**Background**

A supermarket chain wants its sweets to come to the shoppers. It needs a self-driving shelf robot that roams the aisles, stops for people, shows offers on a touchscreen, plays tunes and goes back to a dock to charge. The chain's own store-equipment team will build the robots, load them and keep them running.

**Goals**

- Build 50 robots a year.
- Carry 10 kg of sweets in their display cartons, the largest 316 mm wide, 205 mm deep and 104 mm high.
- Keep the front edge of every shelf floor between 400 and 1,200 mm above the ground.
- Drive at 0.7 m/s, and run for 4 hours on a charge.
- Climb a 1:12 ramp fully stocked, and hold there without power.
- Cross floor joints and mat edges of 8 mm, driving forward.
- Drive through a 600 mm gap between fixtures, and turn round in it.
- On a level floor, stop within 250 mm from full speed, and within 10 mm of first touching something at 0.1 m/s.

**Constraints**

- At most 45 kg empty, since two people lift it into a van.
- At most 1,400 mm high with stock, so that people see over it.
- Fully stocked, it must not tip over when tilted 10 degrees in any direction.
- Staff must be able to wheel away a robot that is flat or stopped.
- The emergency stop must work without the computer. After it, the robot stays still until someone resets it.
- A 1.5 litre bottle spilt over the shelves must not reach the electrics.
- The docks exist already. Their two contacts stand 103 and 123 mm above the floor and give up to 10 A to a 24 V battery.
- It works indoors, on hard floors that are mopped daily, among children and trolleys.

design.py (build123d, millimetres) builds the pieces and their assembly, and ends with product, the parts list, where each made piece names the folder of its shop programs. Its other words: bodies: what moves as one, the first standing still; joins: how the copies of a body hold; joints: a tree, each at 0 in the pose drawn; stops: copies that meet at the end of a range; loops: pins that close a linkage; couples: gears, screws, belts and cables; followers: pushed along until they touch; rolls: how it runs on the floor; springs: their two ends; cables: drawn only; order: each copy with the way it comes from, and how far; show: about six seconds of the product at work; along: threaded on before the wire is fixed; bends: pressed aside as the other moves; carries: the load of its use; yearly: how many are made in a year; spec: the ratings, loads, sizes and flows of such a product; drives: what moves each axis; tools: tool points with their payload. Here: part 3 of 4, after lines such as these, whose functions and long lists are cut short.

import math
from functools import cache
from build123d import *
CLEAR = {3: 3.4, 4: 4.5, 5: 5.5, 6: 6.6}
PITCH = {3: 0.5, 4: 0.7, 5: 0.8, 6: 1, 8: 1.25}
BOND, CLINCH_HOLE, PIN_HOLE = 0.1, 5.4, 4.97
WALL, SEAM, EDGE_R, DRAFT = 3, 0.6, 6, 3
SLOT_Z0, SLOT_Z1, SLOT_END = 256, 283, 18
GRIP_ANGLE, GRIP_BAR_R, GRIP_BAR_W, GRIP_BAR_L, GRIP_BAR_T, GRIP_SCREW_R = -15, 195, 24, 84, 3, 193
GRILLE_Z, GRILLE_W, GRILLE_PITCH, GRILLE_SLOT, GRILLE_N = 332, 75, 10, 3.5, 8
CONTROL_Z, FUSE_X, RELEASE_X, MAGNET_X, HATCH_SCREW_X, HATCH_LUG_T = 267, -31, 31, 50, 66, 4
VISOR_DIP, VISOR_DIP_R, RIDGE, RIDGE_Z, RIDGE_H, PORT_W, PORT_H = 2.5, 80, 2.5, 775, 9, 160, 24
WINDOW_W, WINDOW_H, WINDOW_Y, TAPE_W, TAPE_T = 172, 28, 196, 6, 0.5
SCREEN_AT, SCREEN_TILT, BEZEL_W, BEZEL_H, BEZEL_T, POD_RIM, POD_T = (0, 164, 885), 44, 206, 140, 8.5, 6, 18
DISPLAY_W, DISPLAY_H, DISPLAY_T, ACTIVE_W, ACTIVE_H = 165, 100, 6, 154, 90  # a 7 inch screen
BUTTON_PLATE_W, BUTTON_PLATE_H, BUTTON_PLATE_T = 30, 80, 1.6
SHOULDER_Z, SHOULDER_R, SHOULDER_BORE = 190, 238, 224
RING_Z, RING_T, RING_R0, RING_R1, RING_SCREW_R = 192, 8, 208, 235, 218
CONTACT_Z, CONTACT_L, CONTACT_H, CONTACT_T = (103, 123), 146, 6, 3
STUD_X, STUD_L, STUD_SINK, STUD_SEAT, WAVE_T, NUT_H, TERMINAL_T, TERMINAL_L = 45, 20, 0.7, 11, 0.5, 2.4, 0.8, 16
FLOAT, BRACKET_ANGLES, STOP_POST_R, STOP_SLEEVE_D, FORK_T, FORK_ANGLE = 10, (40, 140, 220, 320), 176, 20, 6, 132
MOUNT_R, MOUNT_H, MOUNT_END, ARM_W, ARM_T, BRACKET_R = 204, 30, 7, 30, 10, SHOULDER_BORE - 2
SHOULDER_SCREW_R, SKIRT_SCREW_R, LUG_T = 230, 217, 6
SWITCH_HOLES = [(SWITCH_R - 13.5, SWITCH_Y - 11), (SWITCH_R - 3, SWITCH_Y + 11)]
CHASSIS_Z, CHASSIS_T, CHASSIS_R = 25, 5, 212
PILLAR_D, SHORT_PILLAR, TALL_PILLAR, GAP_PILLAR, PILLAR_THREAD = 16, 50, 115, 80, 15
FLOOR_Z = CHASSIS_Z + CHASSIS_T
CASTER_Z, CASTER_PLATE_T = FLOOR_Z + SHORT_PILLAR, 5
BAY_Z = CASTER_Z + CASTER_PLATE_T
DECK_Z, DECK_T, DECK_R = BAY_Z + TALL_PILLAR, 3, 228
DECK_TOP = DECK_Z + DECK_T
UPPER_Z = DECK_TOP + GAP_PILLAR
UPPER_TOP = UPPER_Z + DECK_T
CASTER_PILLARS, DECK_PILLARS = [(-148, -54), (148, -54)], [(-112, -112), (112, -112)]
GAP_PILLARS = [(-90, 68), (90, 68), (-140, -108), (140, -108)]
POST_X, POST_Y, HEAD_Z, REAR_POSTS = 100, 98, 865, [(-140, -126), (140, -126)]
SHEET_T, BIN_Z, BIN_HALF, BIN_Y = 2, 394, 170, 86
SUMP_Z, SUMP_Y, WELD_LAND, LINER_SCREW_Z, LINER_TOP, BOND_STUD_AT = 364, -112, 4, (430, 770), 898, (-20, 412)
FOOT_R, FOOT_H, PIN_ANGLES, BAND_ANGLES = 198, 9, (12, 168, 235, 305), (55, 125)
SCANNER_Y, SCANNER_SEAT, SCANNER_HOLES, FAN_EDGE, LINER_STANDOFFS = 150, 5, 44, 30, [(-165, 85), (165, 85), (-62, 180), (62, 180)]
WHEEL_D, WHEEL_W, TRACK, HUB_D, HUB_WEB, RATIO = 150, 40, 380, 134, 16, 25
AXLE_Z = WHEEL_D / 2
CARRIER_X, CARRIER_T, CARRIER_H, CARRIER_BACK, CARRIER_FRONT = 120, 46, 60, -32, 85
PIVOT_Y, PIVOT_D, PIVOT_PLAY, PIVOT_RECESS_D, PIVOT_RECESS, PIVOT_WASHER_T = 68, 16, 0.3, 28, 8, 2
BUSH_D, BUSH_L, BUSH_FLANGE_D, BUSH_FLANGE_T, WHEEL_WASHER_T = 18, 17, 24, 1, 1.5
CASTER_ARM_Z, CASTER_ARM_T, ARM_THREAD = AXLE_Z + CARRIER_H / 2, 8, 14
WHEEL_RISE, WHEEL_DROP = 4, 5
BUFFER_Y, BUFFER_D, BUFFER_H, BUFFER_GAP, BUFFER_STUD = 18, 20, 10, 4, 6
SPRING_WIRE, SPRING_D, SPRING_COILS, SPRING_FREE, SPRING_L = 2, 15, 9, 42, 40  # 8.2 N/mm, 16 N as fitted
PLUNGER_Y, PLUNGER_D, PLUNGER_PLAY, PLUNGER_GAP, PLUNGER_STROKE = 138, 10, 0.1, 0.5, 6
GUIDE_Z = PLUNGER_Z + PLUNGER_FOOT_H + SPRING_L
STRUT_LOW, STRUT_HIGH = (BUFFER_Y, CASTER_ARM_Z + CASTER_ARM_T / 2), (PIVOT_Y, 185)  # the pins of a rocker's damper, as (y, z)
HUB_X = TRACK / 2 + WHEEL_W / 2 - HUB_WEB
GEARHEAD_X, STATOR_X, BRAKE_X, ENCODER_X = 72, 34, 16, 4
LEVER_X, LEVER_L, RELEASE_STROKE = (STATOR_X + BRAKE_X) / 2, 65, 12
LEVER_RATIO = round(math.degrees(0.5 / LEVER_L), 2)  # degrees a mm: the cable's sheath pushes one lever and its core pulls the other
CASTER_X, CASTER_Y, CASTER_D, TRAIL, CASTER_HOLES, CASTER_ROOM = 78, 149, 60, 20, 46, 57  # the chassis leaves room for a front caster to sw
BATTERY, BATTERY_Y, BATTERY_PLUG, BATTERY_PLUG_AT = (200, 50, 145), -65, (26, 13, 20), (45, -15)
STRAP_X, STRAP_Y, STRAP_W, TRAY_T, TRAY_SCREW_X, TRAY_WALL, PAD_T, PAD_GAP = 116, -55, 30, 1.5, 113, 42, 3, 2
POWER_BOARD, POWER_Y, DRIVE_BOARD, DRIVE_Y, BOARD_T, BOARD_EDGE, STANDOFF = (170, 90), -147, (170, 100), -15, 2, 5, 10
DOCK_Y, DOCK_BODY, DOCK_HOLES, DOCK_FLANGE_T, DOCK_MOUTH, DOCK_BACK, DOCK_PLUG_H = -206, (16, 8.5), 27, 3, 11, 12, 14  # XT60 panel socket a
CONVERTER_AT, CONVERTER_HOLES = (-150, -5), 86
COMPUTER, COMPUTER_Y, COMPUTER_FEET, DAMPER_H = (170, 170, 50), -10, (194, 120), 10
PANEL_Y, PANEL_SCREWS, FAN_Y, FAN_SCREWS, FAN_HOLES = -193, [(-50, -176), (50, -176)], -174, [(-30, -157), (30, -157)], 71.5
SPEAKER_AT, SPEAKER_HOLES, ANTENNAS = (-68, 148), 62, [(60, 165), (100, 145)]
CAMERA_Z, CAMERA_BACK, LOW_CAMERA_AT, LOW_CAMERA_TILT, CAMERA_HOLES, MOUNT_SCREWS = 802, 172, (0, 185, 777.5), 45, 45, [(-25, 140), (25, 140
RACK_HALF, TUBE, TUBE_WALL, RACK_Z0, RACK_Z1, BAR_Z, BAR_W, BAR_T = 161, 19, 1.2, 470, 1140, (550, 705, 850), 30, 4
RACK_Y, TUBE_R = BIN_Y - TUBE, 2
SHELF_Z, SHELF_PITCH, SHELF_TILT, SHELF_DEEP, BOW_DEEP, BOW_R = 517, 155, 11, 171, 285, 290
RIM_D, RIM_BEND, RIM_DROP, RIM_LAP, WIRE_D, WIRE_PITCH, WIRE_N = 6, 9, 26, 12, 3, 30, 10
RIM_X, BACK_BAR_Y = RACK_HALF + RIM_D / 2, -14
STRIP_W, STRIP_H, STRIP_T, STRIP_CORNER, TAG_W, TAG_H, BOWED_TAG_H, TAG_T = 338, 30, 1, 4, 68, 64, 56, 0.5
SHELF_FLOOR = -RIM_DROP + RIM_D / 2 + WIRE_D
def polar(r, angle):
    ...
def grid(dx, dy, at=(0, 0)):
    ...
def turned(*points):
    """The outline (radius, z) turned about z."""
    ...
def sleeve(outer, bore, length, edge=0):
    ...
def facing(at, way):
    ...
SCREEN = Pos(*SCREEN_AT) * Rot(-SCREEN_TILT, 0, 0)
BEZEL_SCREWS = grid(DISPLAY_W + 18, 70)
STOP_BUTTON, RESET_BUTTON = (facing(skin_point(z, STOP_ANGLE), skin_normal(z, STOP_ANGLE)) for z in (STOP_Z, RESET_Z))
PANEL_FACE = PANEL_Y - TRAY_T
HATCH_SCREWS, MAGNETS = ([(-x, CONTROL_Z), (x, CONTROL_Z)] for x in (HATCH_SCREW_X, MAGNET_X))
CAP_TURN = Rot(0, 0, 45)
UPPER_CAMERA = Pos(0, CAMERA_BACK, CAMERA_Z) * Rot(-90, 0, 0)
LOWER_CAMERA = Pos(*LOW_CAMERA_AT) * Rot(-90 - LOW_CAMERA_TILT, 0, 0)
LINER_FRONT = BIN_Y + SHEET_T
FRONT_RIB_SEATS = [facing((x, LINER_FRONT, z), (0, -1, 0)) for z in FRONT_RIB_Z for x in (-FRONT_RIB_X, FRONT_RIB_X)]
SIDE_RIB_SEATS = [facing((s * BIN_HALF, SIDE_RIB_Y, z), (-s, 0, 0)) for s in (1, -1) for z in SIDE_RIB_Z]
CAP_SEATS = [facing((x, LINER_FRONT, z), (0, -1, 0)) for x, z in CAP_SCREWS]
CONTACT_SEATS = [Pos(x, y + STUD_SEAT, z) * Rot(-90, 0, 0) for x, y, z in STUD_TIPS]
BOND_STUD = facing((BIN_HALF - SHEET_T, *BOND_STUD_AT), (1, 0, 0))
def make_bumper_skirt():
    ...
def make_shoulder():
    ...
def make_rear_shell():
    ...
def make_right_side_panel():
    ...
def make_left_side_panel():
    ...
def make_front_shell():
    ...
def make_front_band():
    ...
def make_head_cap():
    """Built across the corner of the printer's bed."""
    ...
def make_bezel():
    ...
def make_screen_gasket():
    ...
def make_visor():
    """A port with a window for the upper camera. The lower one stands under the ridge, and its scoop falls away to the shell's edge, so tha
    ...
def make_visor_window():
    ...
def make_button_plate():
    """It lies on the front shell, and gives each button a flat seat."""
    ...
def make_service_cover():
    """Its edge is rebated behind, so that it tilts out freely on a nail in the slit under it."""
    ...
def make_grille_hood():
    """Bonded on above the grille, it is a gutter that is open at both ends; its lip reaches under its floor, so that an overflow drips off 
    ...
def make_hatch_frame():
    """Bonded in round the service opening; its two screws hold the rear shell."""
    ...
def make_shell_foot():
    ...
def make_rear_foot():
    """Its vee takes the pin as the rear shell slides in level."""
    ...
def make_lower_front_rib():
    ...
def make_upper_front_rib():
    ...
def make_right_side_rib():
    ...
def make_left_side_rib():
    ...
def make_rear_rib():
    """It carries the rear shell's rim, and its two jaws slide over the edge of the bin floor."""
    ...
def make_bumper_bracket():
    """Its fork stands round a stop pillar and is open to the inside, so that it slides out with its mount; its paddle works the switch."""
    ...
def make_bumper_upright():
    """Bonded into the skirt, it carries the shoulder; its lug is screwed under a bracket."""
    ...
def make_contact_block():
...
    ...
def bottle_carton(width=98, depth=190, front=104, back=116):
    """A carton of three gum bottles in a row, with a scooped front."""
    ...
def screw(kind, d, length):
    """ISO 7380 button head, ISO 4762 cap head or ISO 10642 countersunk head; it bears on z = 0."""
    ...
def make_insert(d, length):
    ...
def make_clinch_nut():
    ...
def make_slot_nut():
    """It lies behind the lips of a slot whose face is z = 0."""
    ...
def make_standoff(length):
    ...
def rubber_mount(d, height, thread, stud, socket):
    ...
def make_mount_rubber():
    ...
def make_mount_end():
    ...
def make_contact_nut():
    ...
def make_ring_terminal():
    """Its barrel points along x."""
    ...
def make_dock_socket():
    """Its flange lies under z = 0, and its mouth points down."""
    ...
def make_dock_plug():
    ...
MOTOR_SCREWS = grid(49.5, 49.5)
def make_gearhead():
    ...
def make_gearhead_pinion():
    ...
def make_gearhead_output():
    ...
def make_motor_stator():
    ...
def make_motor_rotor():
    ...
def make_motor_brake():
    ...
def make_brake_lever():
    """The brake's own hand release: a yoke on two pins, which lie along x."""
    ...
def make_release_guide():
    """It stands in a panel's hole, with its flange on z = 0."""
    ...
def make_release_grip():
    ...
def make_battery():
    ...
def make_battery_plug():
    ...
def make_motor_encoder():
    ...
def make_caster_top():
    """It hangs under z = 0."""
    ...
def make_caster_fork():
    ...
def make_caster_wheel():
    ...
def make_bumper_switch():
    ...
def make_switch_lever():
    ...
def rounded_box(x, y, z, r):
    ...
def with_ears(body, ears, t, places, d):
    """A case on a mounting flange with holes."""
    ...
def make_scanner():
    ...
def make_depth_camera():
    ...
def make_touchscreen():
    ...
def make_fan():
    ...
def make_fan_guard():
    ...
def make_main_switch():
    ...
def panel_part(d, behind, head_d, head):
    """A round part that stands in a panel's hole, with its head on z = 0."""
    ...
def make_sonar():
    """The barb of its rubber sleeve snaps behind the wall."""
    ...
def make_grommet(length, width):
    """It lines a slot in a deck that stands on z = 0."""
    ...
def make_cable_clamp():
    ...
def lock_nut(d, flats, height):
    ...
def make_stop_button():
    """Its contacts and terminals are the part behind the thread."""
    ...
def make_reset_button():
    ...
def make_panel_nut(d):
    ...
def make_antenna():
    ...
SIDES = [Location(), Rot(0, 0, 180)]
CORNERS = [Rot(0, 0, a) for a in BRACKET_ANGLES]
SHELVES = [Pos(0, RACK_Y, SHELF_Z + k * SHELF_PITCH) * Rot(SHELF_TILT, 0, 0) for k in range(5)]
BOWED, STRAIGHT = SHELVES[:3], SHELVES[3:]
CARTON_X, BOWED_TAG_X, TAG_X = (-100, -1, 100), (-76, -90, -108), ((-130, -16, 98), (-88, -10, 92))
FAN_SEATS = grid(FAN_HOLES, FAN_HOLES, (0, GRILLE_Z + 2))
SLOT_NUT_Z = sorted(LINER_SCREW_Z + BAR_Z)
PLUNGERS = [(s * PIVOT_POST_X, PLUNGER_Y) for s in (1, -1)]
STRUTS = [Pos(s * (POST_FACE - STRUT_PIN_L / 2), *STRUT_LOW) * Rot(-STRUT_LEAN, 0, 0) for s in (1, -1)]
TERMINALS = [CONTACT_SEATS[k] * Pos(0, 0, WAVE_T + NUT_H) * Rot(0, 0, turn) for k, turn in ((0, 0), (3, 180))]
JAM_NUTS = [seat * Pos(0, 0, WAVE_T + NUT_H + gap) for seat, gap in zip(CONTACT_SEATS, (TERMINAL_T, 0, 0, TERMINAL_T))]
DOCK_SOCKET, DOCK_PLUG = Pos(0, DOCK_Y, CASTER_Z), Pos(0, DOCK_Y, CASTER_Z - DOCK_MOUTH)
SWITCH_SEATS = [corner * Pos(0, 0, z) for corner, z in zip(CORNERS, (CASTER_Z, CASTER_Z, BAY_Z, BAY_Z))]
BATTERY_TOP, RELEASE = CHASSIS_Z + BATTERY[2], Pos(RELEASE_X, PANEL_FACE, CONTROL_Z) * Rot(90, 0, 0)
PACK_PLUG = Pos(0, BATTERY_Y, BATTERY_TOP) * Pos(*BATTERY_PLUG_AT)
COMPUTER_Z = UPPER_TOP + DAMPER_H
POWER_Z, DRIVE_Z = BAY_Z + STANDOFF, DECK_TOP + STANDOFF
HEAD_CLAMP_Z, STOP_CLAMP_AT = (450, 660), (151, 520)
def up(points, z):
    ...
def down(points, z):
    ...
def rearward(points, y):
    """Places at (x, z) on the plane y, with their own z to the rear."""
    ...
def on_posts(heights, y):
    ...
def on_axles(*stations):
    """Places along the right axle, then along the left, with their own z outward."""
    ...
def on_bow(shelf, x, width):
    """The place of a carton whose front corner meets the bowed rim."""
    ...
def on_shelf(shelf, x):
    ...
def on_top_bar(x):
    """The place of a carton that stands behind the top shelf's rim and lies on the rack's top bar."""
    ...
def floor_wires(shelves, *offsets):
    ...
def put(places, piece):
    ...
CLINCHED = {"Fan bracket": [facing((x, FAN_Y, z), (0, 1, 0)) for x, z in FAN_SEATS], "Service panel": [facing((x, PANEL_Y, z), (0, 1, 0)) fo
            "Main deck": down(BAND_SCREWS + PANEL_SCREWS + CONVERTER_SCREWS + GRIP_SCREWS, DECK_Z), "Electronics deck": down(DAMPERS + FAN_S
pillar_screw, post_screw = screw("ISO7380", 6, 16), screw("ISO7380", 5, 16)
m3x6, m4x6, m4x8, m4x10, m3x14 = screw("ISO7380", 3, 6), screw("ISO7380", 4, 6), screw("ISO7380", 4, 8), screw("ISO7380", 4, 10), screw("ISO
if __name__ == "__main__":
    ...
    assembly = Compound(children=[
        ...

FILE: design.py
        *put(on_axles((TRACK - WHEEL_W) / 2), make_tyre()),  # Tyre
        *put(on_axles(HUB_X + HUB_WEB), sleeve(25, 5.3, WHEEL_WASHER_T)),  # Wheel washer
        *put(on_axles(HUB_X + HUB_WEB + WHEEL_WASHER_T), post_screw),  # Wheel screw with thread lock
        *put(on_axles(GEARHEAD_X), make_gearhead()),  # Gearhead
        *put(on_axles(GEARHEAD_X), make_gearhead_output()),  # Gearhead output
        *put(on_axles(GEARHEAD_X + 6.5), make_gearhead_pinion()),  # Gearhead pinion
        *put([at * hole for at in on_axles(GEARHEAD_X - 4) for hole in down(MOTOR_SCREWS, 0)], screw("ISO7380", 4, 12)),  # Motor screw with thread lock
        *put(on_axles(STATOR_X), make_motor_stator()),  # Motor stator
        *put(on_axles(STATOR_X), make_motor_rotor()),  # Motor rotor
        *put(on_axles(BRAKE_X), make_motor_brake()),  # Motor brake
        *put(on_axles(LEVER_X), make_brake_lever()),  # Brake lever
        *put(on_axles(ENCODER_X), make_motor_encoder()),  # Motor encoder
        *put([at * Pos(x, y) for at in on_axles(CARRIER_X + CARRIER_T) for x, y in GEAR_SCREWS], screw("ISO4762", 5, 55)),  # Gearhead screw with thread lock
        *put([Pos(0, 0, CASTER_ARM_Z), Pos(0, 0, CASTER_ARM_Z + CASTER_ARM_T) * Rot(0, 180, 0)], make_caster_arm()),  # Caster arm
        *put(up([(s * x, y) for s in (1, -1) for x, y in ARM_SCREWS], CASTER_ARM_Z + CASTER_ARM_T), screw("ISO7380", 6, 20)),  # Arm screw with thread lock
        *put(up(CASTER_SCREWS[:8], CASTER_Z), sleeve(10, 5.3, CASTER_ARM_Z - CASTER_Z)),  # Caster spacer
        Pos(0, 0, CASTER_Z) * make_caster_plate(),  # Caster plate-1
        DOCK_SOCKET * make_dock_socket(),  # Dock socket-1
        *put(down(DOCK_SCREWS, CASTER_Z - DOCK_FLANGE_T), screw("ISO7380", 3, 8)),  # Socket screw
        DOCK_PLUG * make_dock_plug(),  # Dock plug-1
        *put(up(CASTERS, CASTER_Z), make_caster_top()),  # Caster top
        *put(up(CASTERS, CASTER_Z), make_caster_fork()),  # Caster fork
        *put([Pos(x, y - TRAIL, CASTER_D / 2) * Rot(0, 90, 0) for x, y in CASTERS], make_caster_wheel()),  # Caster wheel
        *put(down(CASTER_SCREWS[:8], CASTER_Z - 3), screw("ISO7380", 5, 35)),  # Front caster screw with thread lock
        *put(down(CASTER_SCREWS[8:], CASTER_Z - 3), screw("ISO7380", 5, 8)),  # Caster screw with thread lock
        *put(down(DECK_PILLARS, CASTER_Z), pillar_screw),  # Deck pillar screw with thread lock
        *put(up(CASTER_PILLARS, BAY_Z), pillar_screw),  # Caster plate screw with thread lock
        make_battery_tray(),  # Battery tray-1
        *put(down(TRAY_SCREWS, CHASSIS_Z - SHEET_T), screw("ISO7380", 5, 8)),  # Tray screw with thread lock
        Pos(0, BATTERY_Y, CHASSIS_Z) * make_battery(),  # Battery-1
        PACK_PLUG * make_battery_plug(),  # Battery plug-1
        make_battery_strap(),  # Battery strap-1
        *put(down([(s * BATTERY[0] / 4, STRAP_Y) for s in (-1, 1)], BATTERY_TOP + PAD_GAP) + [Pos(s * (BATTERY[0] / 2 + PAD_GAP), STRAP_Y, BATTERY_TOP - 42) * Rot(0, -90 * s, 0) for s in (-1, 1)]
             + [Pos(0, BATTERY_Y + s * (BATTERY[1] / 2 + PAD_GAP), CHASSIS_Z + TRAY_WALL - 16) * Rot(90 * s, 0, 0) for s in (-1, 1)], make_battery_pad()),  # Battery pad
        *put(up(STRAP_SCREWS, BAY_Z + TRAY_T), m4x8),  # Strap screw with thread lock
        *put(up(POWER_HOLES, BAY_Z) + up(DRIVE_HOLES, DECK_TOP), make_standoff(STANDOFF)),  # Board standoff
        Pos(0, POWER_Y, POWER_Z) * make_power_board(),  # Power board-1
        Pos(0, DRIVE_Y, DRIVE_Z) * make_drive_board(),  # Drive board-1
        *put(up(POWER_HOLES, POWER_Z + BOARD_T) + up(DRIVE_HOLES, DRIVE_Z + BOARD_T), m3x6),  # Board screw
        *put(up(STOP_POSTS, FLOOR_Z), sleeve(STOP_SLEEVE_D, PILLAR_D, SHORT_PILLAR)),  # Stop sleeve
        *put(down(MOUNTS, FLOOR_Z), make_mount_end()),  # Bumper mount foot
        *put(up(MOUNTS, FLOOR_Z + MOUNT_END), make_mount_rubber()),  # Bumper mount rubber
        *put(up(MOUNTS, FLOOR_Z + MOUNT_H), make_mount_end()),  # Bumper mount head
        *put(down(MOUNTS, CHASSIS_Z), m4x10),  # Mount screw with thread lock
        make_bumper_skirt(),  # Bumper skirt-1
        *put(CORNERS, make_bumper_bracket()),  # Bumper bracket
        *put(up(MOUNTS, FLOOR_Z + MOUNT_H + ARM_T), screw("ISO7380", 4, 16)),  # Bumper screw with thread lock

        *put(CORNERS, make_bumper_upright()),  # Bumper upright
        *put(down(SKIRT_SCREWS, FLOOR_Z + MOUNT_H - LUG_T), screw("ISO7380", 4, 12)),  # Skirt screw
        *put([c * Pos(SHOULDER_SCREW_R, 0, SHOULDER_Z - WALL) for c in CORNERS] + [SCREEN * at for at in down(BEZEL_SCREWS, -BEZEL_T)], make_insert(3, 5)),  # Small insert
        make_shoulder(),  # Shoulder-1
        *put([c * Pos(SHOULDER_SCREW_R, 0, SHOULDER_Z) for c in CORNERS], screw("ISO10642", 3, 8)),  # Shoulder screw
        make_contact_block(),  # Contact block-1
        Pos(0, 0, CONTACT_Z[0] + CONTACT_H / 2) * make_lower_charging_strip(),  # Lower charging strip-1
        Pos(0, 0, CONTACT_Z[1] + CONTACT_H / 2) * make_upper_charging_strip(),  # Upper charging strip-1
        *put([seat * Pos(0, 0, -STUD_SEAT) for seat in CONTACT_SEATS], rod(3, STUD_L)),  # Contact stud
        *put(CONTACT_SEATS, sleeve(7, 3.2, WAVE_T)),  # Contact washer
        *put([seat * Pos(0, 0, WAVE_T) for seat in CONTACT_SEATS] + JAM_NUTS, make_contact_nut()),  # Contact nut
        *put(TERMINALS, make_ring_terminal()),  # Ring terminal
        *put(SWITCH_SEATS, make_switch_plate()),  # Switch plate
        *put([seat * Pos(STOP_POST_R, 0, DECK_T) for seat in SWITCH_SEATS], pillar_screw),  # Switch plate screw with thread lock
        *put([seat * Pos(0, 0, DECK_T) for seat in SWITCH_SEATS], make_bumper_switch()),  # Bumper switch
        *put([seat * Pos(0, 0, DECK_T) for seat in SWITCH_SEATS], make_switch_lever()),  # Switch lever
        *put([seat * at for seat in SWITCH_SEATS for at in up(SWITCH_HOLES, DECK_T + 10)], m3x14),  # Switch screw
        Pos(0, 0, DECK_Z) * make_main_deck(),  # Main deck-1
        *put(up(DECK_PILLARS + PIVOT_POST_SCREWS, DECK_TOP), pillar_screw),  # Main deck screw with thread lock
        *put(GRIPS, make_grip_bar()),  # Grip bar
        *put(up(GRIP_SCREWS, DECK_TOP + GRIP_BAR_T), m4x10),  # Grip screw with thread lock
        *put(up([REAR_WAY_AT], DECK_Z), make_grommet(*REAR_WAY)),  # Rear grommet
        *put([at * Rot(0, 0, 90) for at in up(SIDE_WAYS_AT, DECK_Z)], make_grommet(*SIDE_WAY)),  # Side grommet
        *put(up([UPPER_WAY_AT], UPPER_Z), make_grommet(*UPPER_WAY)),  # Upper grommet
        *put(up([HEAD_WAY_AT], HEAD_Z), make_grommet(*HEAD_WAY)),  # Head grommet
        Pos(0, 0, RING_Z) * make_light_ring(),  # Light ring-1
        Pos(0, 0, RING_Z) * sleeve(2 * RING_R0 - BOND, 2 * RING_R0 - 5, RING_T),  # LED strip-1
        *put(up(RING_SCREWS, DECK_TOP), screw("ISO7380", 3, 10)),  # Ring screw
        *put(up(SHELL_PINS, DECK_Z), turned((0, 0), (2, 0), (2.5, 0.5), (2.5, 11.5), (2, 12), (0, 12))),  # Shell pin
        *put(up(GAP_PILLARS, DECK_TOP), make_gap_pillar()),  # Gap pillar
        *put(down(GAP_PILLARS, DECK_Z), pillar_screw),  # Gap pillar screw with thread lock
        Pos(0, SCANNER_Y, DECK_TOP) * make_scanner_plate(),  # Scanner plate-1
        Pos(0, SCANNER_Y, DECK_TOP + SCANNER_SEAT) * make_scanner(),  # Laser scanner-1
        *put(down(grid(SCANNER_HOLES, SCANNER_HOLES, (0, SCANNER_Y)), DECK_Z), m3x14),  # Scanner screw
        Pos(*CONVERTER_AT, DECK_TOP) * with_ears(rounded_box(44, 72, 30, 3), (44, 98), 3, [(0, -CONVERTER_HOLES / 2), (0, CONVERTER_HOLES / 2)], CLEAR[4]),  # Converter-1
        *put(up(CONVERTER_SCREWS, DECK_TOP + 3), m4x8),  # Converter screw with thread lock
        make_service_panel(),  # Service panel-1
        *put(up(PANEL_SCREWS, DECK_TOP + TRAY_T) + up(FAN_SCREWS, UPPER_TOP + SHEET_T), m4x8),  # Bracket screw with thread lock
        *put(rearward([(0, CONTROL_Z)], PANEL_FACE), make_main_switch()),  # Main switch
        *put(rearward([(FUSE_X, CONTROL_Z)], PANEL_FACE), panel_part(16, 40, 20, 10)),  # Fuse holder
        RELEASE * make_release_guide(),  # Release guide-1
        RELEASE * make_release_grip(),  # Release grip-1
        *put([facing((FUSE_X, PANEL_Y, CONTROL_Z), (0, -1, 0)), STOP_BUTTON * Pos(0, 0, -WALL - 0.4)], make_panel_nut(16)),  # Panel nut
        *put([RELEASE * Pos(0, 0, -TRAY_T), RESET_BUTTON * Pos(0, 0, -WALL - 0.25)], make_panel_nut(12)),  # Small panel nut
        make_front_band(),  # Front band-1
        *put([Rot(0, 0, a) for a in PIN_ANGLES[:2] + BAND_ANGLES], make_shell_foot()),  # Shell foot
        *put([Rot(0, 0, a) for a in PIN_ANGLES[2:]], make_rear_foot()),  # Rear foot
        *put(up(BAND_SCREWS, DECK_TOP + FOOT_H), screw("ISO7380", 4, 16)),  # Band screw
        *put(up(LINER_STANDOFFS, DECK_TOP), make_standoff(SLOT_Z0 - WALL - DECK_TOP)),  # Slot standoff
        Pos(0, 0, SLOT_Z0 - WALL) * make_slot_floor(),  # Slot floor-1
        *put(SLOT_WALLS, make_slot_wall()),  # Slot wall
        *put([SLOT_WALLS[0] * Pos(SONAR_AT, 13) * Rot(180, 0, 0), SLOT_WALLS[1] * Pos(SONAR_AT, 13, WALL)], make_sonar()),  # Sonar
        *put(up(LINER_STANDOFFS, SLOT_Z0), screw("ISO7380", 3, 8)),  # Slot screw
        Pos(0, 0, UPPER_Z) * make_electronics_deck(),  # Electronics deck-1
        *put(up(GAP_PILLARS, UPPER_TOP), pillar_screw),  # Upper deck screw with thread lock
        *put(up(FRONT_POSTS, UPPER_TOP), make_front_post()),  # Front post
        *put(up(REAR_POSTS, UPPER_TOP), make_rear_post()),  # Rear post
        *put(down(FRONT_POSTS + REAR_POSTS, UPPER_Z) + up(FRONT_POSTS, HEAD_Z + DECK_T), post_screw),  # Post screw with thread lock
        *put(up(DAMPERS, UPPER_TOP), rubber_mount(12, DAMPER_H, 4, 6, 5)),  # Computer damper
        Pos(0, COMPUTER_Y, COMPUTER_Z) * with_ears(rounded_box(*COMPUTER, 10), (COMPUTER_FEET[0] + 12, COMPUTER_FEET[1] + 14), 2, grid(*COMPUTER_FEET), CLEAR[4]),  # Computer-1
        *put(up(DAMPERS, COMPUTER_Z + 2), m4x6),  # Computer screw with thread lock
        make_fan_bracket(),  # Fan bracket-1
        *put([at for places in CLINCHED.values() for at in places], make_clinch_nut()),  # Clinch nut
        *put(rearward([(0, GRILLE_Z + 2)], FAN_Y - SHEET_T), make_fan()),  # Fan
        *put(rearward([(0, GRILLE_Z + 2)], FAN_Y - SHEET_T - 25), make_fan_guard()),  # Fan guard
        *put(rearward(FAN_SEATS, FAN_Y - SHEET_T - 26.5), screw("ISO7380", 4, 35)),  # Fan screw
        Pos(*SPEAKER_AT, UPPER_TOP) * with_ears(turned((0, 0), (25, 0), (25, 8), (16, 20), (16, 30), (0, 30)), (20, 72), 3, [(0, -SPEAKER_HOLES / 2), (0, SPEAKER_HOLES / 2)], CLEAR[3]),  # Speaker-1
        *put(up(SPEAKER_SCREWS, UPPER_TOP + 3), m3x6),  # Speaker screw
        *put(up(ANTENNAS, UPPER_TOP), make_antenna()),  # Antenna
        *put(on_posts(SLOT_NUT_Z, LINER_FRONT), make_slot_nut()),  # Slot nut
        make_bin_floor(),  # Bin floor-1
        make_bin_liner(),  # Bin liner-1
        *put(on_posts(LINER_SCREW_Z, BIN_Y), screw("ISO7380", 6, 8)),  # Liner screw with thread lock
        *put(up(REAR_POSTS, BIN_Z + SHEET_T), screw("ISO7380", 5, 12)),  # Bin screw with thread lock
        BOND_STUD * rod(4, 10),  # Bonding stud-1
        BOND_STUD * Pos(0, 0, SHEET_T) * lock_nut(4, 7, 5),  # Bonding nut-1
        *put([Pos(x, LINER_FRONT, z) * Rot(-90, 0, 0) for x, z in (*((0, z) for z in HEAD_CLAMP_Z), STOP_CLAMP_AT)], make_cable_clamp()),  # Cable clamp
        Pos(0, 0, HEAD_Z) * make_head_plate(),  # Head plate-1
        make_camera_mount(),  # Camera mount-1
        *put([UPPER_CAMERA, LOWER_CAMERA], make_depth_camera()),  # Depth camera
        *put([at * hole for at in (UPPER_CAMERA, LOWER_CAMERA) for hole in down([(-CAMERA_HOLES / 2, 0), (CAMERA_HOLES / 2, 0)], -4)], screw("ISO7380", 3, 8)),  # Camera screw
        *put(FRONT_RIB_SEATS + SIDE_RIB_SEATS + CAP_SEATS + up(MOUNT_SCREWS, HEAD_Z) + down(SKIRT_SCREWS, FLOOR_Z + MOUNT_H), make_insert(4, 6)),  # Insert
        *put([seat * Pos(0, 0, SHEET_T) for seat in FRONT_RIB_SEATS + SIDE_RIB_SEATS + CAP_SEATS], m4x8),  # Shell screw
        *put(up(MOUNT_SCREWS, HEAD_Z + DECK_T), m4x10),  # Mounting screw
        make_right_side_panel(),  # Right side panel-1
        make_left_side_panel(),  # Left side panel-1
        make_right_side_rib(),  # Right side rib-1
        make_left_side_rib(),  # Left side rib-1
        make_button_plate(),  # Button plate-1
        STOP_BUTTON * Pos(0, 0, BUTTON_PLATE_T) * make_stop_button(),  # Stop button-1
        RESET_BUTTON * Pos(0, 0, BUTTON_PLATE_T) * make_reset_button(),  # Reset button-1
        make_front_shell(),  # Front shell-1
        make_lower_front_rib(),  # Lower front rib-1
        make_upper_front_rib(),  # Upper front rib-1
        make_visor(),  # Visor-1
        *put(rearward([(s * (WINDOW_W - TAPE_W) / 2, CAMERA_Z) for s in (-1, 1)], WINDOW_Y), plate(Rectangle(TAPE_W, PORT_H), TAPE_T)),  # Window tape
        *put(rearward([(0, CAMERA_Z)], WINDOW_Y - TAPE_T), make_visor_window()),  # Visor window
        make_rear_shell(),  # Rear shell-1
        make_grille_hood(),  # Grille hood-1
        make_rear_rib(),  # Rear rib-1
        make_hatch_frame(),  # Hatch frame-1
        *put(rearward(HATCH_SCREWS, PANEL_FACE - HATCH_LUG_T), m4x10),  # Hatch screw
        make_service_cover(),  # Service cover-1
        *put(rearward(MAGNETS, PANEL_FACE), rod(8, 3)),  # Cover magnet
        CAP_TURN.inverse() * make_head_cap(),  # Head cap-1
        SCREEN * make_bezel(),  # Bezel-1
        SCREEN * Pos(0, 0, DISPLAY_T - BEZEL_T) * make_screen_gasket(),  # Screen gasket-1
        SCREEN * Pos(0, 0, -BEZEL_T) * make_touchscreen(),  # Touchscreen-1
        *put([SCREEN * at for at in down(BEZEL_SCREWS, -POD_T)], m3x14),  # Bezel screw
        *put([side * Pos(RACK_HALF - TUBE / 2, y * (RACK_Y + TUBE / 2), RACK_Z0) for side, y in zip(SIDES, (1, -1))], make_rack_post()),  # Rack post
        Pos(-RACK_HALF, RACK_Y + TUBE / 2, RACK_Z1 - TUBE / 2) * Plane.ZY.location * Rot(180, 0, 0) * make_rack_top_bar(),  # Rack top bar-1
        *put(rearward([(0, z) for z in BAR_Z], BIN_Y), make_rack_cross_bar()),  # Rack cross bar
        *put(on_posts(BAR_Z, BIN_Y - BAR_T), screw("ISO7380", 6, 12)),  # Rack screw with thread lock
        *put(rearward([(0, SIGN_Z)], BIN_Y - 2.5), make_sign()),  # Sign
        *put([shelf * Pos(0, 0, z) for shelf in BOWED for z in (-RIM_DROP, 0)], make_bowed_rim_wire()),  # Bowed rim wire
        *put([shelf * Pos(0, 0, z) for shelf in STRAIGHT for z in (-RIM_DROP, 0)], make_straight_rim_wire()),  # Straight rim wire
        *put([shelf * Pos(0, BACK_BAR_Y, SHELF_FLOOR - WIRE_D) for shelf in SHELVES], make_back_bar()),  # Back bar
        *put(floor_wires(STRAIGHT, *WIRE_X), make_floor_wire()),  # Floor wire
        *put(floor_wires(BOWED, WIRE_X[0]), make_bowed_floor_wire(0)),  # Floor wire A
        *put(floor_wires(BOWED, WIRE_X[1]), make_bowed_floor_wire(1)),  # Floor wire B
        *put(floor_wires(BOWED, WIRE_X[2]), make_bowed_floor_wire(2)),  # Floor wire C
        *put(floor_wires(BOWED, WIRE_X[3]), make_bowed_floor_wire(3)),  # Floor wire D
        *put(floor_wires(BOWED, WIRE_X[4]), make_bowed_floor_wire(4)),  # Floor wire E
        *put([shelf * Pos(0, BOW_CENTRE, 0.5) for shelf in BOWED], make_bowed_price_strip()),  # Bowed price strip
        *put([shelf * at for shelf in STRAIGHT for at in rearward([(0, 0.5 - STRIP_H / 2)], -SHELF_DEEP - RIM_D / 2)], make_straight_price_strip()),  # Straight price strip
        *put([shelf * Pos(0, BOW_CENTRE, 0.5) * Rot(0, 0, math.degrees(math.asin(x / STRIP_R))) for shelf, x in zip(BOWED, BOWED_TAG_X)], make_bowed_price_tag()),  # Bowed price tag
        *put([shelf * at for shelf, xs in zip(STRAIGHT, TAG_X) for at in rearward([(x, -5 - TAG_H / 2) for x in xs], -SHELF_DEEP - RIM_D / 2 - STRIP_T)], make_price_tag()),  # Price tag
        on_bow(SHELVES[0], -18, 268) * bar_carton(268, 175, 92, 62, 84, 56, 6, 1),  # Fruit chew carton-1
        on_bow(SHELVES[1], -5, 280) * bar_carton(280, 215, 62, 62, 62, 66, 8, 2),  # Chocolate bar carton-1
        on_bow(SHELVES[2], 0, 316) * bar_carton(316, 205, 104, 70, 104, 82, 5, 2),  # Peanut carton-1
        on_shelf(SHELVES[3], -106) * bar_carton(100, 150, 24, 24, 40, 76, 1, 6),  # Spearmint gum tray-1
        on_shelf(SHELVES[3], -2) * bar_carton(100, 150, 24, 24, 40, 76, 1, 6),  # Peppermint gum tray-1
        on_shelf(SHELVES[3], 104) * bar_carton(104, 160, 38, 38, 38, 41, 1, 3),  # Mint tin tray-1
        on_top_bar(CARTON_X[0]) * bottle_carton(),  # Berry gum carton-1
        on_top_bar(CARTON_X[1]) * bottle_carton(),  # Mint gum carton-1
        on_top_bar(CARTON_X[2]) * bottle_carton(),  # Fruit gum carton-1
    ])


# ---- The product

def each(name, first, last=None):
    """The copies from first to last, or the first so many."""
    return [f"{name}-{k}" for k in (range(first, last + 1) if last else range(1, first + 1))]


def made(material, finish, *names):
    return {name: {"folder": name.lower().replace(" ", "_"), "material": material, "finish": finish} for name in names}


def bought(name, finish, grams, material, **words):
    return {"bought": name, "finish": finish, "grams": grams, "material": material, **words}


def standard(name, *pieces):
    return {piece: {"bought": name} for piece in pieces}


def thread(male, d, z0, z1, at=(0, 0), pitch=None):
    return {"male": male, "d": d, "pitch": pitch or PITCH[d], "from": [*at, z0], "to": [*at, z1]}


def step(copies, way, travel=60):
    return {"put": [copies] if isinstance(copies, str) else copies, "from": [round(v, 4) for v in way], "travel": travel}


def group(name, first, *steps):
    return {"group": name, "steps": [{"put": [first]}, *steps]}


def outward(place, sign=1):
    return tuple(Plane(place).z_dir * sign)


UP, DOWN, FRONT, REAR, RIGHT, LEFT = (0, 0, 1), (0, 0, -1), (0, 1, 0), (0, -1, 0), (1, 0, 0), (-1, 0, 0)
SILVER, SLATE, GRAPHITE, BLACK, ALLOY = "#a9adae paint", "#7d8896 paint", "#474b4b plastic", "#151515 plastic", "aluminium"
MOTOR = "brushless motor 24 V 100 W with Hall sensors, 1000-line encoder and power-off brake 0.12 N m with hand release lever"
CONTROL = "push-pull Bowden control with T-grip and ball detent at both ends, M12 x 1, stroke 12"
GEARBOX, MOUNT = "planetary gearbox 25:1, 52 mm, 15 N m", "rubber shear mount 15 x 30, M4 female both ends, 40 Shore A, self-centring"
STRUT = "hydraulic damper 15 mm, rod 6, stroke 20, 5 N s/mm both ways, 800 N, with bushed eyes 8"
CASTER, MICROSWITCH = "swivel caster 60 mm with ball race and polyurethane tread, 40 kg", "microswitch with leaf lever, normally closed, 30 V 3 A"
STOCK = {"Fruit chew carton": ("#c41f30", 2200), "Chocolate bar carton": ("#54322a", 2500), "Peanut carton": ("#e8c616", 2200), "Spearmint gum tray": ("#1f4a34", 500),
         "Peppermint gum tray": ("#1f4f8c", 500), "Mint tin tray": ("#dcd2cc", 600), "Berry gum carton": ("#b93d92", 450), "Mint gum carton": ("#128064", 450), "Fruit gum carton": ("#e9bd1c", 450)}
LETTERS = "ABCDE"

pieces = {
    **made("ABS", GRAPHITE, "Bumper skirt"), **made("ABS", "#a3a6a5 paint", "Shoulder"), **made("ABS", SILVER, "Front shell", "Front band"),
    **made("ABS", SLATE, "Rear shell", "Right side panel", "Left side panel"), **made("PA12", SLATE, "Service cover", "Grille hood"), **made("PA12", "#9a9ea1 paint", "Head cap"),
    **made("PA12", "black paint", "Bezel", "Visor", "Button plate"), **made("acrylic", "#101014 plastic", "Visor window"), **made("acrylic", "#2f9dff plastic", "Light ring"),
    **made("PA12", "grey plastic", "Shell foot", "Lower front rib", "Upper front rib", "Right side rib", "Left side rib", "Rear rib", "Bumper bracket", "Contact block", "Camera mount",
           "Rear foot", "Hatch frame", "Bumper upright"),
    **made("ABS", BLACK, "Slot floor", "Slot wall"), **made("ABS", "#b5252a plastic", "Sign"),
    **made("aluminium 6061-T6", ALLOY, "Pivot post", "Switch plate", "Scanner plate", "Head plate", "Short pillar", "Tall pillar", "Gap pillar",
           "Wheel carrier", "Wheel hub", "Bearing sleeve"),
    **made("aluminium 6061-T6", "black anodised aluminium", "Main deck", "Electronics deck"), **made("aluminium 6063-T6", ALLOY, "Front post", "Rear post"),
    **made("aluminium 5052-H32", "#2b2c2e paint", "Bin liner", "Bin floor"), **made("aluminium 5052-H32", ALLOY, "Fan bracket", "Grip bar"),
    **made("mild steel S235", "zinc steel", "Chassis plate", "Caster plate", "Caster arm"), **made("galvanised steel DX51D", "zinc steel", "Battery tray", "Battery strap", "Service panel"),
    **made("steel C45", "blackened steel", "Axle", "Bearing spacer", "Wheel spacer"), **made("hardened shaft steel", "steel", "Pivot shaft"),
    **made("TPU", "#55585a plastic", "Tyre"), **made("acetal (POM)", "white plastic", "Plunger"), **made("spring steel", "zinc steel", "Rocker spring"),
    **made("foam", "black foam", "Battery pad", "Screen gasket"), **made("brass C260", "nickel", "Lower charging strip", "Upper charging strip"), **made("FR4", "green", "Power board", "Drive board"),
    **made("mild steel S235", "black paint", "Rack post", "Rack top bar", "Rack cross bar", "Back bar"),
    **made("cold-heading steel C10C", "black paint", "Bowed rim wire", "Straight rim wire", "Floor wire", *(f"Floor wire {letter}" for letter in LETTERS)),  # bright drawn low-carbon wire
    **made("steel DC01", "#a82c30 paint", "Bowed price strip", "Straight price strip"), **made("card", "#e9dc8a paint", "Price tag", "Bowed price tag"),
    **standard("ISO7380 M6x16", "Chassis screw with thread lock", "Deck pillar screw with thread lock", "Caster plate screw with thread lock", "Switch plate screw with thread lock",
               "Main deck screw with thread lock", "Gap pillar screw with thread lock", "Upper deck screw with thread lock"),
    **standard("ISO7380 M6x20", "Arm screw with thread lock"), **standard("ISO4026 M6x8", "Pivot set screw with thread lock"), **standard("ISO7380 M5x35", "Front caster screw with thread lock"),
    **standard("ISO7380 M6x12", "Rack screw with thread lock", "Pivot screw with thread lock"), **standard("ISO7380 M6x8", "Liner screw with thread lock"), **standard("ISO4762 M5x55", "Gearhead screw with thread lock"), **standard("ISO7380 M5x16", "Post screw with thread lock", "Wheel screw with thread lock"),
    **standard("ISO7380 M4x16", "Band screw", "Bumper screw with thread lock"), **standard("ISO7380 M5x8", "Caster screw with thread lock", "Tray screw with thread lock"), **standard("ISO7380 M4x35", "Fan screw"), **standard("ISO7380 M4x12", "Skirt screw", "Motor screw with thread lock"),
    **standard("ISO7380 M4x10", "Mounting screw", "Hatch screw", "Grip screw with thread lock", "Mount screw with thread lock"), **standard("ISO7380 M4x8", "Strap screw with thread lock", "Converter screw with thread lock", "Shell screw",
               "Bracket screw with thread lock"), **standard("ISO7380 M5x12", "Bin screw with thread lock"), **standard("ISO7380 M4x6", "Computer screw with thread lock"),
    **standard("ISO7380 M3x14", "Switch screw", "Scanner screw", "Bezel screw"), **standard("ISO7380 M3x10", "Ring screw"),
    **standard("ISO7380 M3x8", "Slot screw", "Camera screw", "Socket screw"), **standard("ISO7380 M3x6", "Board screw", "Speaker screw"), **standard("ISO10642 M3x8", "Shoulder screw"),
    **standard("INSERT M3x5", "Small insert"), **standard("INSERT M4x6", "Insert"), **standard("CLINCH M4", "Clinch nut"), **standard("ISO2338 5x12", "Shell pin"),
    **standard("DIN137 M3", "Contact washer"), **standard("STUD M4x10", "Bonding stud"), **standard("ISO10511 M4", "Bonding nut"), **standard("ISO7089 M8", "Plunger washer"), **standard("ISO7040 M8", "Plunger nut"),
    **standard("MAGNET 8x3", "Cover magnet"), **standard("BEARING 6002", "Bearing outer ring", "Bearing inner ring"),
    "Flanged bush": bought("polymer plain bush 16 x 18 x 17 with flange 24 x 1", "#d8cf9c plastic", 1.6, "acetal (POM)"),
    "Pivot washer": bought("washer ISO 7094 6.6 x 22 x 2", "zinc steel", 5.4, "steel"),
    "Caster spacer": bought("spacer 5.3 x 10 x 25", "zinc steel", 11, "steel"),
    "Wheel key": bought("parallel key DIN 6885 A 5 x 5 x 12", "steel", 2, "steel"),
    "Wheel washer": bought("mudguard washer 5.3 x 25 x 1.5", "zinc steel", 5.5, "steel"),
    "Slot nut": bought("T-slot nut M6 with spring ball, for a 6 mm slot", "zinc steel", 3, "steel", threads=[thread(False, 6, -0.8, -5.2)]),
    "Board standoff": bought("hexagon standoff M3 x 10, male-female", "brass", 2, "brass", threads=[thread(True, 3, 0, -5), thread(False, 3, STANDOFF, STANDOFF - 7)]),
    "Slot standoff": bought("hexagon standoff M3 x 50, male-female", "brass", 11, "brass", threads=[thread(True, 3, 0, -5), thread(False, 3, 50, 43)]),
    "Panel nut": bought("panel nut M16 x 1", BLACK, 1, "PA6", threads=[thread(False, 16, 0, -3, pitch=1)]),
    "Small panel nut": bought("panel nut M12 x 1", "nickel", 2, "brass", threads=[thread(False, 12, 0, -3, pitch=1)]),
    "Bump stop": bought("rubber buffer 20 x 10 with M6 stud, 70 Shore A", "black rubber", 9, "rubber NR", threads=[thread(True, 6, 0, -BUFFER_STUD)]),
    "Bumper mount foot": bought(MOUNT, "zinc steel", 8, "steel", threads=[thread(False, 4, 0, -6.6)]), "Bumper mount rubber": bought(MOUNT, "black rubber", 2.5, "rubber NR"),
    "Bumper mount head": bought(MOUNT, "zinc steel", 8, "steel", threads=[thread(False, 4, 0, -6.6)]),
    "Stop sleeve": bought("rubber tube 16 x 2, 50 long, 60 Shore A", "black rubber", 7, "rubber EPDM"),
    "Damper tube": bought(STRUT, "black paint", 60, "steel"), "Damper rod": bought(STRUT, "chrome", 28, "steel"),
    "Damper spacer": bought("flanged steel spacer 4.3 x 8 x 17, flange 12 x 1", "zinc steel", 5.3, "steel"), **standard("ISO4762 M4x25", "Damper screw with thread lock"),
    "Contact stud": bought("brass threaded stud M3 x 20", "brass", 1, "brass", threads=[thread(True, 3, 0, STUD_L)]),
    "Contact nut": bought("brass hexagon nut M3 to DIN 934", "brass", 0.4, "brass", threads=[thread(False, 3, 0, NUT_H)]),
    "Ring terminal": bought("crimp ring terminal M3 for 1.5 mm2, tinned", "nickel", 0.9, "copper"),
    "Dock socket": bought("keyed panel socket XT60, 30 A", "#e0b020 plastic", 7, "PA6"), "Dock plug": bought("keyed plug XT60, 30 A", "#e0b020 plastic", 5, "PA6"),
    "Computer damper": bought("rubber mount 12 x 10, M4 male-female", "black rubber", 4, "rubber NR", threads=[thread(True, 4, 0, -6), thread(False, 4, DAMPER_H, DAMPER_H - 5)]),
    "Gearhead": bought(GEARBOX, "steel", 560, "steel", threads=[thread(False, 5, CARRIER_X - GEARHEAD_X, CARRIER_X - GEARHEAD_X - 12, at) for at in GEAR_SCREWS]
                       + [thread(False, 4, 0, 9, at) for at in MOTOR_SCREWS]),
    "Gearhead pinion": bought(GEARBOX, "steel", 8, "steel"),
    "Gearhead output": bought(GEARBOX, "steel", 110, "steel"), "Motor stator": bought(MOTOR, "black paint", 330, "steel"), "Motor rotor": bought(MOTOR, "steel", 200, "steel"),
    "Motor brake": bought(MOTOR, "zinc steel", 170, "steel"), "Motor encoder": bought(MOTOR, BLACK, 25, "PC"), "Brake lever": bought(MOTOR, "zinc steel", 26, "steel"),
    "Release guide": bought(CONTROL, "nickel", 22, "brass", threads=[thread(True, 12, 0, -12, pitch=1)]), "Release grip": bought(CONTROL, "#c0281e plastic", 10, "steel"),
    "Caster top": bought(CASTER, "zinc steel", 110, "steel"), "Caster fork": bought(CASTER, "zinc steel", 100, "steel"), "Caster wheel": bought(CASTER, "#55585a plastic", 70, "TPU"),
    "Bumper switch": bought(MICROSWITCH, BLACK, 6, "PBT-GF30"), "Switch lever": bought(MICROSWITCH, "steel", 0.3, "stainless spring steel 301", flexible=True),
    "Battery": bought("lithium-ion battery 24 V 20 Ah with protection board, 30 A fuse, thermistor and keyed socket", "#2456a8 plastic", 3600, "ABS"),
    "Battery plug": bought("keyed plug XT90 2+2 with side outlet, 45 A", "#e0b020 plastic", 14, "PA6"),
    "Converter": bought("DC-DC converter 24 V to 19 V 90 W", ALLOY, 220, "aluminium"),
    "Computer": bought("computer 19 V 45 W with cellular and wireless modems", "#303236 paint", 1400, "aluminium"),
    "Laser scanner": bought("laser scanner 12 V 4 W, 25 m, 240 degrees", BLACK, 250, "PC", threads=[thread(False, 3, 0, 8, at) for at in grid(SCANNER_HOLES, SCANNER_HOLES)]),
    "Depth camera": bought("infrared depth camera, USB 5 V 2 W", "#3a3c40 paint", 72, "aluminium", threads=[thread(False, 3, 0, 6, (s * CAMERA_HOLES / 2, 0)) for s in (-1, 1)]),
    "Touchscreen": bought("touchscreen 7 inch, USB 5 V 3 W", "#5f7fc4 plastic", 230, "glass"),
    "Sonar": bought("ultrasonic range sensor 5 V in a rubber sleeve", "black rubber", 10, "rubber EPDM"),
    "Speaker": bought("speaker 50 mm with USB amplifier 5 V 3 W", BLACK, 90, "ABS"),
    "Antenna": bought("stub antenna, cellular and wireless, on an adhesive base", BLACK, 30, "ABS"),
    "Fan": bought("fan 80 mm 12 V 1.5 W", BLACK, 80, "PBT-GF30"),
    "Window tape": bought("double-sided acrylic foam tape 6 x 0.5", "black rubber", 0.2, "foam"),
    **{f"{name} grommet": bought(f"rubber edge grommet for a 3 mm panel, slot {length} x {width}", "black rubber", round((length + width) / 16), "rubber EPDM")
       for name, (length, width) in (("Rear", REAR_WAY), ("Side", SIDE_WAY), ("Upper", UPPER_WAY), ("Head", HEAD_WAY))},
    "Cable clamp": bought("adhesive cable clamp, opening 19 x 5.5", BLACK, 2, "PA6"),
    "Fan guard": bought("wire finger guard for an 80 mm fan", "zinc steel", 14, "steel"),
    "LED strip": bought("LED strip 12 V 6 W, blue, 8 mm wide, 1.3 m", "#8fd0ff plastic", 40, "PVC"),
    "Main switch": bought("snap-in rocker switch 30 x 22, 24 V 30 A", BLACK, 15, "PA6"),
    "Fuse holder": bought("panel fuse holder with a 20 A fuse", BLACK, 18, "PBT-GF30", threads=[thread(True, 16, 0, -12, pitch=1)]),
    "Stop button": bought("latching emergency stop button 16 mm, two normally closed contacts, 30 V 2 A", "#4a1416 plastic", 14, "PA6", threads=[thread(True, 16, 0, -10, pitch=1)]),
    "Reset button": bought("flush push button 12 mm, normally open, 30 V 0.1 A", BLACK, 6, "PA6", threads=[thread(True, 12, 0, -12, pitch=1)]),

    **{name: bought(f"{name.lower()} with its sweets", f"{colour} paint", grams, "card", prop=True) for name, (colour, grams) in STOCK.items()},
}

bodies, joints, stops, couples, drives, joins, order = {"frame": []}, [], [], [], [], [], []
loops, followers, springs = [], [], []

# Pillars and buffers on the chassis; the shaft lines up its two posts before they are screwed down
order += [{"put": ["Chassis plate-1"]}, step(each("Short pillar", 6) + each("Bump stop", 2), UP), step(each("Chassis screw with thread lock", 6), DOWN), step(each("Stop sleeve", 4), UP),
          *(group(f"plunger {n}", f"Plunger-{n}", step(f"Rocker spring-{n}", UP, 80)) for n in (1, 2)),
          group("pivot", "Pivot shaft-1", step("Pivot post-1", RIGHT, 70), step("Pivot post-2", LEFT, 70), step(each("Bump stop", 3, 4), DOWN, 20), step(each("Pivot set screw with thread lock", 2), FRONT),
                step("@plunger 1", DOWN), step("@plunger 2", DOWN), step(each("Plunger washer", 2), UP), step(each("Plunger nut", 2), UP)),
          step("@pivot", UP, 100), step(each("Chassis screw with thread lock", 7, 10), DOWN)]

# The bumper, with its charging strips, floats on four rubber shear mounts (8 N/mm in all); after 10 mm the brackets' forks meet the rubber sleeves of the stop pillars
# From 0.1 m/s the robot stops in 6.5 mm: 2 to trip, 1.5 while the brakes drop, 3 on the brakes. That is its speed in reverse, for the first 0.2 m from rest,
#   and within 0.3 m of what the scanner, cameras and sonars see; the lower camera sees the floor from 0.17 m ahead of the bumper
# The rubbers shear between foot and head; two slides in a row, with the rubbers as the body between them
brackets, uprights, strips = each("Bumper bracket", 4), each("Bumper upright", 4), ["Lower charging strip-1", "Upper charging strip-1"]
bodies["bumper"] = ["Bumper skirt-1", "Shoulder-1", "Contact block-1", *brackets, *each("Bumper screw with thread lock", 4), *each("Small insert", 4), *each("Shoulder screw", 4),
                    *uprights, *each("Skirt screw", 4), *each("Insert", 15, 18), *each("Bumper mount head", 4),
                    *strips, *each("Contact stud", 4), *each("Contact washer", 4), *each("Contact nut", 8), *each("Ring terminal", 2)]
bodies["bumper rubbers"] = each("Bumper mount rubber", 4)
joints += [{"name": name, "type": "slide", "on": on, "moves": moves, "at": [0, 0, FLOOR_Z + MOUNT_H], "axis": axis, "range": [-FLOAT, FLOAT]}
           for name, on, moves, axis in (("bumper sway", "frame", "bumper rubbers", [1, 0, 0]), ("bumper", "bumper rubbers", "bumper", [0, 1, 0]))]
stops += [{"joint": name, "at": s * FLOAT, "between": [f"Bumper bracket-{k}", f"Stop sleeve-{k}"]} for name in ("bumper sway", "bumper") for s, k in ((-1, 1), (1, 3))]
joins += [[f"Insert-{14 + k}", bracket, "press"] for k, bracket in enumerate(brackets, 1)] + [[f"Small insert-{k}", upright, "press"] for k, upright in enumerate(uprights, 1)]
joins += [[part, "Bumper skirt-1", "glue"] for part in ("Contact block-1", *uprights)]
order += [group("caster bridge", "Caster plate-1", step(each("Tall pillar", 2), UP), step(each("Deck pillar screw with thread lock", 2), DOWN), step("Dock socket-1", DOWN), step(each("Socket screw", 2), DOWN)),
          step("@caster bridge", UP, 140), step(each("Caster plate screw with thread lock", 2), UP)]
for k, angle in enumerate(BRACKET_ANGLES, 1):
    order += [group(f"switch {k}", f"Switch plate-{k}", step([f"Bumper switch-{k}", f"Switch lever-{k}"], UP), step(each("Switch screw", 2 * k - 1, 2 * k), UP)),
              step(f"@switch {k}", (*polar(1, angle), 0), 80), step(f"Switch plate screw with thread lock-{k}", UP)]

# Two rockers on one shaft: each carries a drive wheel behind the pivot and a caster ahead of it, and the rear casters are rigid
# On a level floor each drive wheel takes about a fifth of the weight, whatever the stock, and the preloaded plungers stand just clear of the caster arms
# When the body starts to nod, they press the front casters down, lightly enough that the drive wheels keep their grip on a threshold; a damper on each rocker slows the nod and the way back
for n, side, s in ((1, "right", 1), (2, "left", -1)):
    one = lambda *names: [f"{name}-{n}" for name in names]
    pair, four, out, inward = (2 * n - 1, 2 * n), (4 * n - 3, 4 * n), (s, 0, 0), (-s, 0, 0)
    bushes, screws = [f"Flanged bush-{k}" for k in (n, n + 2)], each("Gearhead screw with thread lock", *four)
    motor, motor_screws, arm_screws = one("Motor stator", "Motor brake", "Motor encoder"), each("Motor screw with thread lock", *four), each("Arm screw with thread lock", *four)
    bodies[f"{side} carrier"] = (one("Wheel carrier", "Bearing sleeve", "Gearhead", "Caster arm", "Caster top") + motor + motor_screws + bushes + screws + arm_screws + each("Bearing outer ring", *pair)
                                 + each("Caster spacer", *four) + each("Front caster screw with thread lock", *four) + [f"Damper spacer-{2 * n}", f"Damper screw with thread lock-{2 * n}"])
    bodies[f"{side} plunger"], bodies[f"{side} damper"], bodies[f"{side} damper rod"] = one("Plunger", "Plunger washer", "Plunger nut"), one("Damper tube"), one("Damper rod")
    bodies[f"{side} wheel"] = one("Axle", "Bearing spacer", "Wheel spacer", "Wheel key", "Wheel hub", "Tyre", "Wheel washer", "Wheel screw with thread lock", "Gearhead output") + each("Bearing inner ring", *pair)
    bodies[f"{side} rotor"], bodies[f"{side} brake lever"] = one("Motor rotor", "Gearhead pinion"), one("Brake lever")
    joints += [{"name": f"{side} suspension", "type": "hinge", "on": "frame", "moves": f"{side} carrier", "at": [s * (CARRIER_X + CARRIER_T / 2), PIVOT_Y, AXLE_Z], "axis": [-1, 0, 0],
                "range": [-WHEEL_DROP, WHEEL_RISE], "holds_by": "load"},
               {"name": f"{side} wheel", "type": "hinge", "on": f"{side} carrier", "moves": f"{side} wheel", "at": [s * TRACK / 2, 0, AXLE_Z], "axis": [-1, 0, 0]},
               {"name": f"{side} rotor", "type": "hinge", "on": f"{side} carrier", "moves": f"{side} rotor", "at": [s * STATOR_X, 0, AXLE_Z], "axis": [-1, 0, 0]},
               {"name": f"{side} brake lever", "type": "hinge", "on": f"{side} carrier", "moves": f"{side} brake lever", "at": [s * LEVER_X, 0, AXLE_Z], "axis": [0, -s, 0],
                "range": [0, LEVER_RATIO * RELEASE_STROKE]},
               {"name": f"{side} plunger", "type": "slide", "on": "frame", "moves": f"{side} plunger", "at": [*PLUNGERS[n - 1], GUIDE_Z], "axis": UP, "range": [0, PLUNGER_STROKE]},
               {"name": f"{side} damper", "type": "hinge", "on": "frame", "moves": f"{side} damper", "at": [STRUTS[n - 1].position.X, *STRUT_HIGH], "axis": [-1, 0, 0]},
               {"name": f"{side} damper rod", "type": "slide", "on": f"{side} damper", "moves": f"{side} damper rod", "at": tuple(STRUTS[n - 1].position), "axis": outward(STRUTS[n - 1])}]
    loops.append({"between": [f"{side} damper rod", f"{side} carrier"], "at": tuple(STRUTS[n - 1].position), "axis": [-1, 0, 0]})
    followers.append({"joint": f"{side} plunger", "between": one("Plunger", "Caster arm"), "toward": -1})
    springs.append({"copy": f"Rocker spring-{n}", "from": [f"{side} plunger", [*PLUNGERS[n - 1], GUIDE_Z - SPRING_L]], "to": ["frame", [*PLUNGERS[n - 1], GUIDE_Z]]})
    stops += [{"joint": f"{side} suspension", "at": -WHEEL_DROP, "between": one("Wheel carrier", "Bump stop")},
              {"joint": f"{side} suspension", "at": WHEEL_RISE, "between": [f"Caster arm-{n}", f"Bump stop-{n + 2}"]},
              {"joint": f"{side} plunger", "at": 0, "between": one("Plunger washer", "Pivot post")}]
    couples += [{"follows": f"{side} rotor", "drive": f"{side} wheel", "ratio": RATIO, "between": one("Gearhead pinion", "Gearhead output"), "unit": True},
                {"follows": f"{side} brake lever", "drive": "brake release", "ratio": LEVER_RATIO, "cable": True}]
    drives.append({"joint": f"{side} wheel", "by": one("Motor stator", "Motor rotor"), "rated": 3, "peak": 8, "speed": 540, "brake": True})
    joins += [[bush, f"Wheel carrier-{n}", "press"] for bush in bushes] + [[*one("Tyre", "Wheel hub"), "overmould"]]
    joins.append([*one("Gearhead pinion", "Motor rotor"), "press"])  # the gearbox's own collet grips the motor's shaft
    joins += [[f"Bearing inner ring-{k}", f"Axle-{n}", "press"] for k in pair]
    bearing = lambda k: [f"Bearing inner ring-{k}", f"Bearing outer ring-{k}"]
    order += [group(f"{side} spindle", f"Axle-{n}", step(bearing(pair[0]), out, 90), step(one("Bearing spacer"), out, 90), step(bearing(pair[1]), out, 90)),
              group(f"{side} module", f"Wheel carrier-{n}", step(bushes[0], inward), step(bushes[1], out), step(f"@{side} spindle", inward, 110), step(one("Bearing sleeve"), inward),
                    step(one("Gearhead", "Gearhead output", "Gearhead pinion"), inward), step(screws, out, 70), step(motor + one("Motor rotor", "Brake lever"), inward), step(motor_screws, inward, 90),
                    step(one("Caster arm"), UP), step(arm_screws, UP)),
              step(f"@{side} module", out, 230), step(one("Pivot washer"), out), step(one("Pivot screw with thread lock"), out),
              group(f"{side} strut", f"Damper spacer-{pair[0]}", step(one("Damper tube", "Damper rod"), out, 30), step(f"Damper spacer-{pair[1]}", inward, 30)),
              step(f"@{side} strut", UP, 110), step(each("Damper screw with thread lock", *pair), inward, 30)]

# One Bowden cable draws both brake levers together, so that the robot can be wheeled away without power; the controller tries the brakes before it drives
# Its grip lies behind the service cover, which won't go back on until the grip is pushed in
bodies["release grip"], bodies["service cover"] = ["Release grip-1"], ["Service cover-1", *each("Cover magnet", 2)]
joints += [{"name": "service cover", "type": "slide", "on": "frame", "moves": "service cover", "at": [0, PANEL_FACE, CONTROL_Z], "axis": REAR, "range": [0, 60], "loose": True},
           {"name": "brake release", "type": "slide", "on": "frame", "moves": "release grip", "at": [RELEASE_X, PANEL_FACE, CONTROL_Z], "axis": REAR, "range": [0, RELEASE_STROKE],
            "after": {"service cover": 60}, "holds_by": ["Release grip-1", "Release guide-1"]}]
stops += [{"joint": "brake release", "at": at, "between": ["Release grip-1", "Release guide-1"]} for at in (0, RELEASE_STROKE)]

# The battery's strap and the power board
joins += [[pad, "Battery strap-1" if k < 4 else "Battery tray-1", "glue"] for k, pad in enumerate(each("Battery pad", 6))]
order += [group("strap", "Battery strap-1", step(each("Battery pad", 2), DOWN, 100), step("Battery pad-3", RIGHT), step("Battery pad-4", LEFT)),
          step("@strap", UP, 120), step(each("Strap screw with thread lock", 2), UP), step(each("Board standoff", 4), UP), step("Power board-1", UP, 120), step(each("Board screw", 4), UP)]

# Clinch nuts and grommets go into the sheets first
CLINCH_SHEETS = [sheet for sheet, places in CLINCHED.items() for _ in places]
clinched = {sheet: [f"Clinch nut-{k}" for k, holder in enumerate(CLINCH_SHEETS, 1) if holder == sheet] for sheet in CLINCHED}
joins += [[nut, f"{sheet}-1", "press"] for sheet, nuts in clinched.items() for nut in nuts] + [["Bonding stud-1", "Bin liner-1", "press"]]
joins += [[grommet, f"{sheet}-1", "snap"] for grommet, sheet in (("Rear grommet-1", "Main deck"), ("Side grommet-1", "Main deck"), ("Side grommet-2", "Main deck"),
                                                                ("Upper grommet-1", "Electronics deck"), ("Head grommet-1", "Head plate"))]

# The main deck with the light ring, the scanner and the drive board
joins += [["LED strip-1", "Light ring-1", "glue"], ["Main switch-1", "Service panel-1", "snap"], *([pin, "Main deck-1", "press"] for pin in each("Shell pin", 4)),
          *([f"Shell foot-{k}", f"{shell}-1", "glue"] for k, shell in enumerate(("Right side panel", "Left side panel", "Front band", "Front band"), 1)),
          *([f"Slot wall-{k}", "Slot floor-1", "glue"] for k in (1, 2)), *([f"Sonar-{k}", f"Slot wall-{k}", "snap"] for k in (1, 2))]
order += [group("main deck", "Main deck-1", step(each("Shell pin", 4), UP), step(clinched["Main deck"], DOWN), step(["Rear grommet-1", *each("Side grommet", 2)], UP),
                step("Light ring-1", DOWN), step(each("Ring screw", 6), UP), step("LED strip-1", DOWN),
                step(each("Gap pillar", 4), UP), step(each("Gap pillar screw with thread lock", 4), DOWN), step("Scanner plate-1", UP), step("Laser scanner-1", UP), step(each("Scanner screw", 4), DOWN)),
          step("@main deck", UP), step(each("Main deck screw with thread lock", 6), UP), step(each("Grip bar", 2), UP), step(each("Grip screw with thread lock", 4), UP),
          step(each("Board standoff", 5, 8) + each("Slot standoff", 4), UP), step("Drive board-1", UP, 100),
          step(each("Board screw", 5, 8), UP), step("Converter-1", UP, 100), step(each("Converter screw with thread lock", 2), UP),
          group("service panel", "Service panel-1", step(clinched["Service panel"], FRONT), step(["Main switch-1", "Fuse holder-1"], REAR), step(["Release guide-1", "Release grip-1"], REAR),
                step(["Panel nut-1", "Small panel nut-1"], FRONT, 50)), step("@service panel", UP, 100), step(each("Bracket screw with thread lock", 2), UP),
          group("front band", "Front band-1", step(each("Shell foot", 3, 4), DOWN)), step("@front band", UP, 100), step(each("Band screw", 2), UP),
          group("slot liner", "Slot floor-1", step(each("Slot wall", 2), UP), *(step(f"Sonar-{k + 1}", outward(SLOT_WALLS[k], 2 * k - 1), 20) for k in (0, 1))),
          step("@slot liner", UP), step(each("Slot screw", 4), UP)]

# The electronics deck, the posts and the bin; the bin's floor is TIG-welded into its liner all round, leak-tested and coated with it
joins.append(["Bin floor-1", "Bin liner-1", "weld"])
joins += [[antenna, "Electronics deck-1", "glue"] for antenna in each("Antenna", 2)] + [[clamp, "Bin liner-1", "glue"] for clamp in each("Cable clamp", 3)]
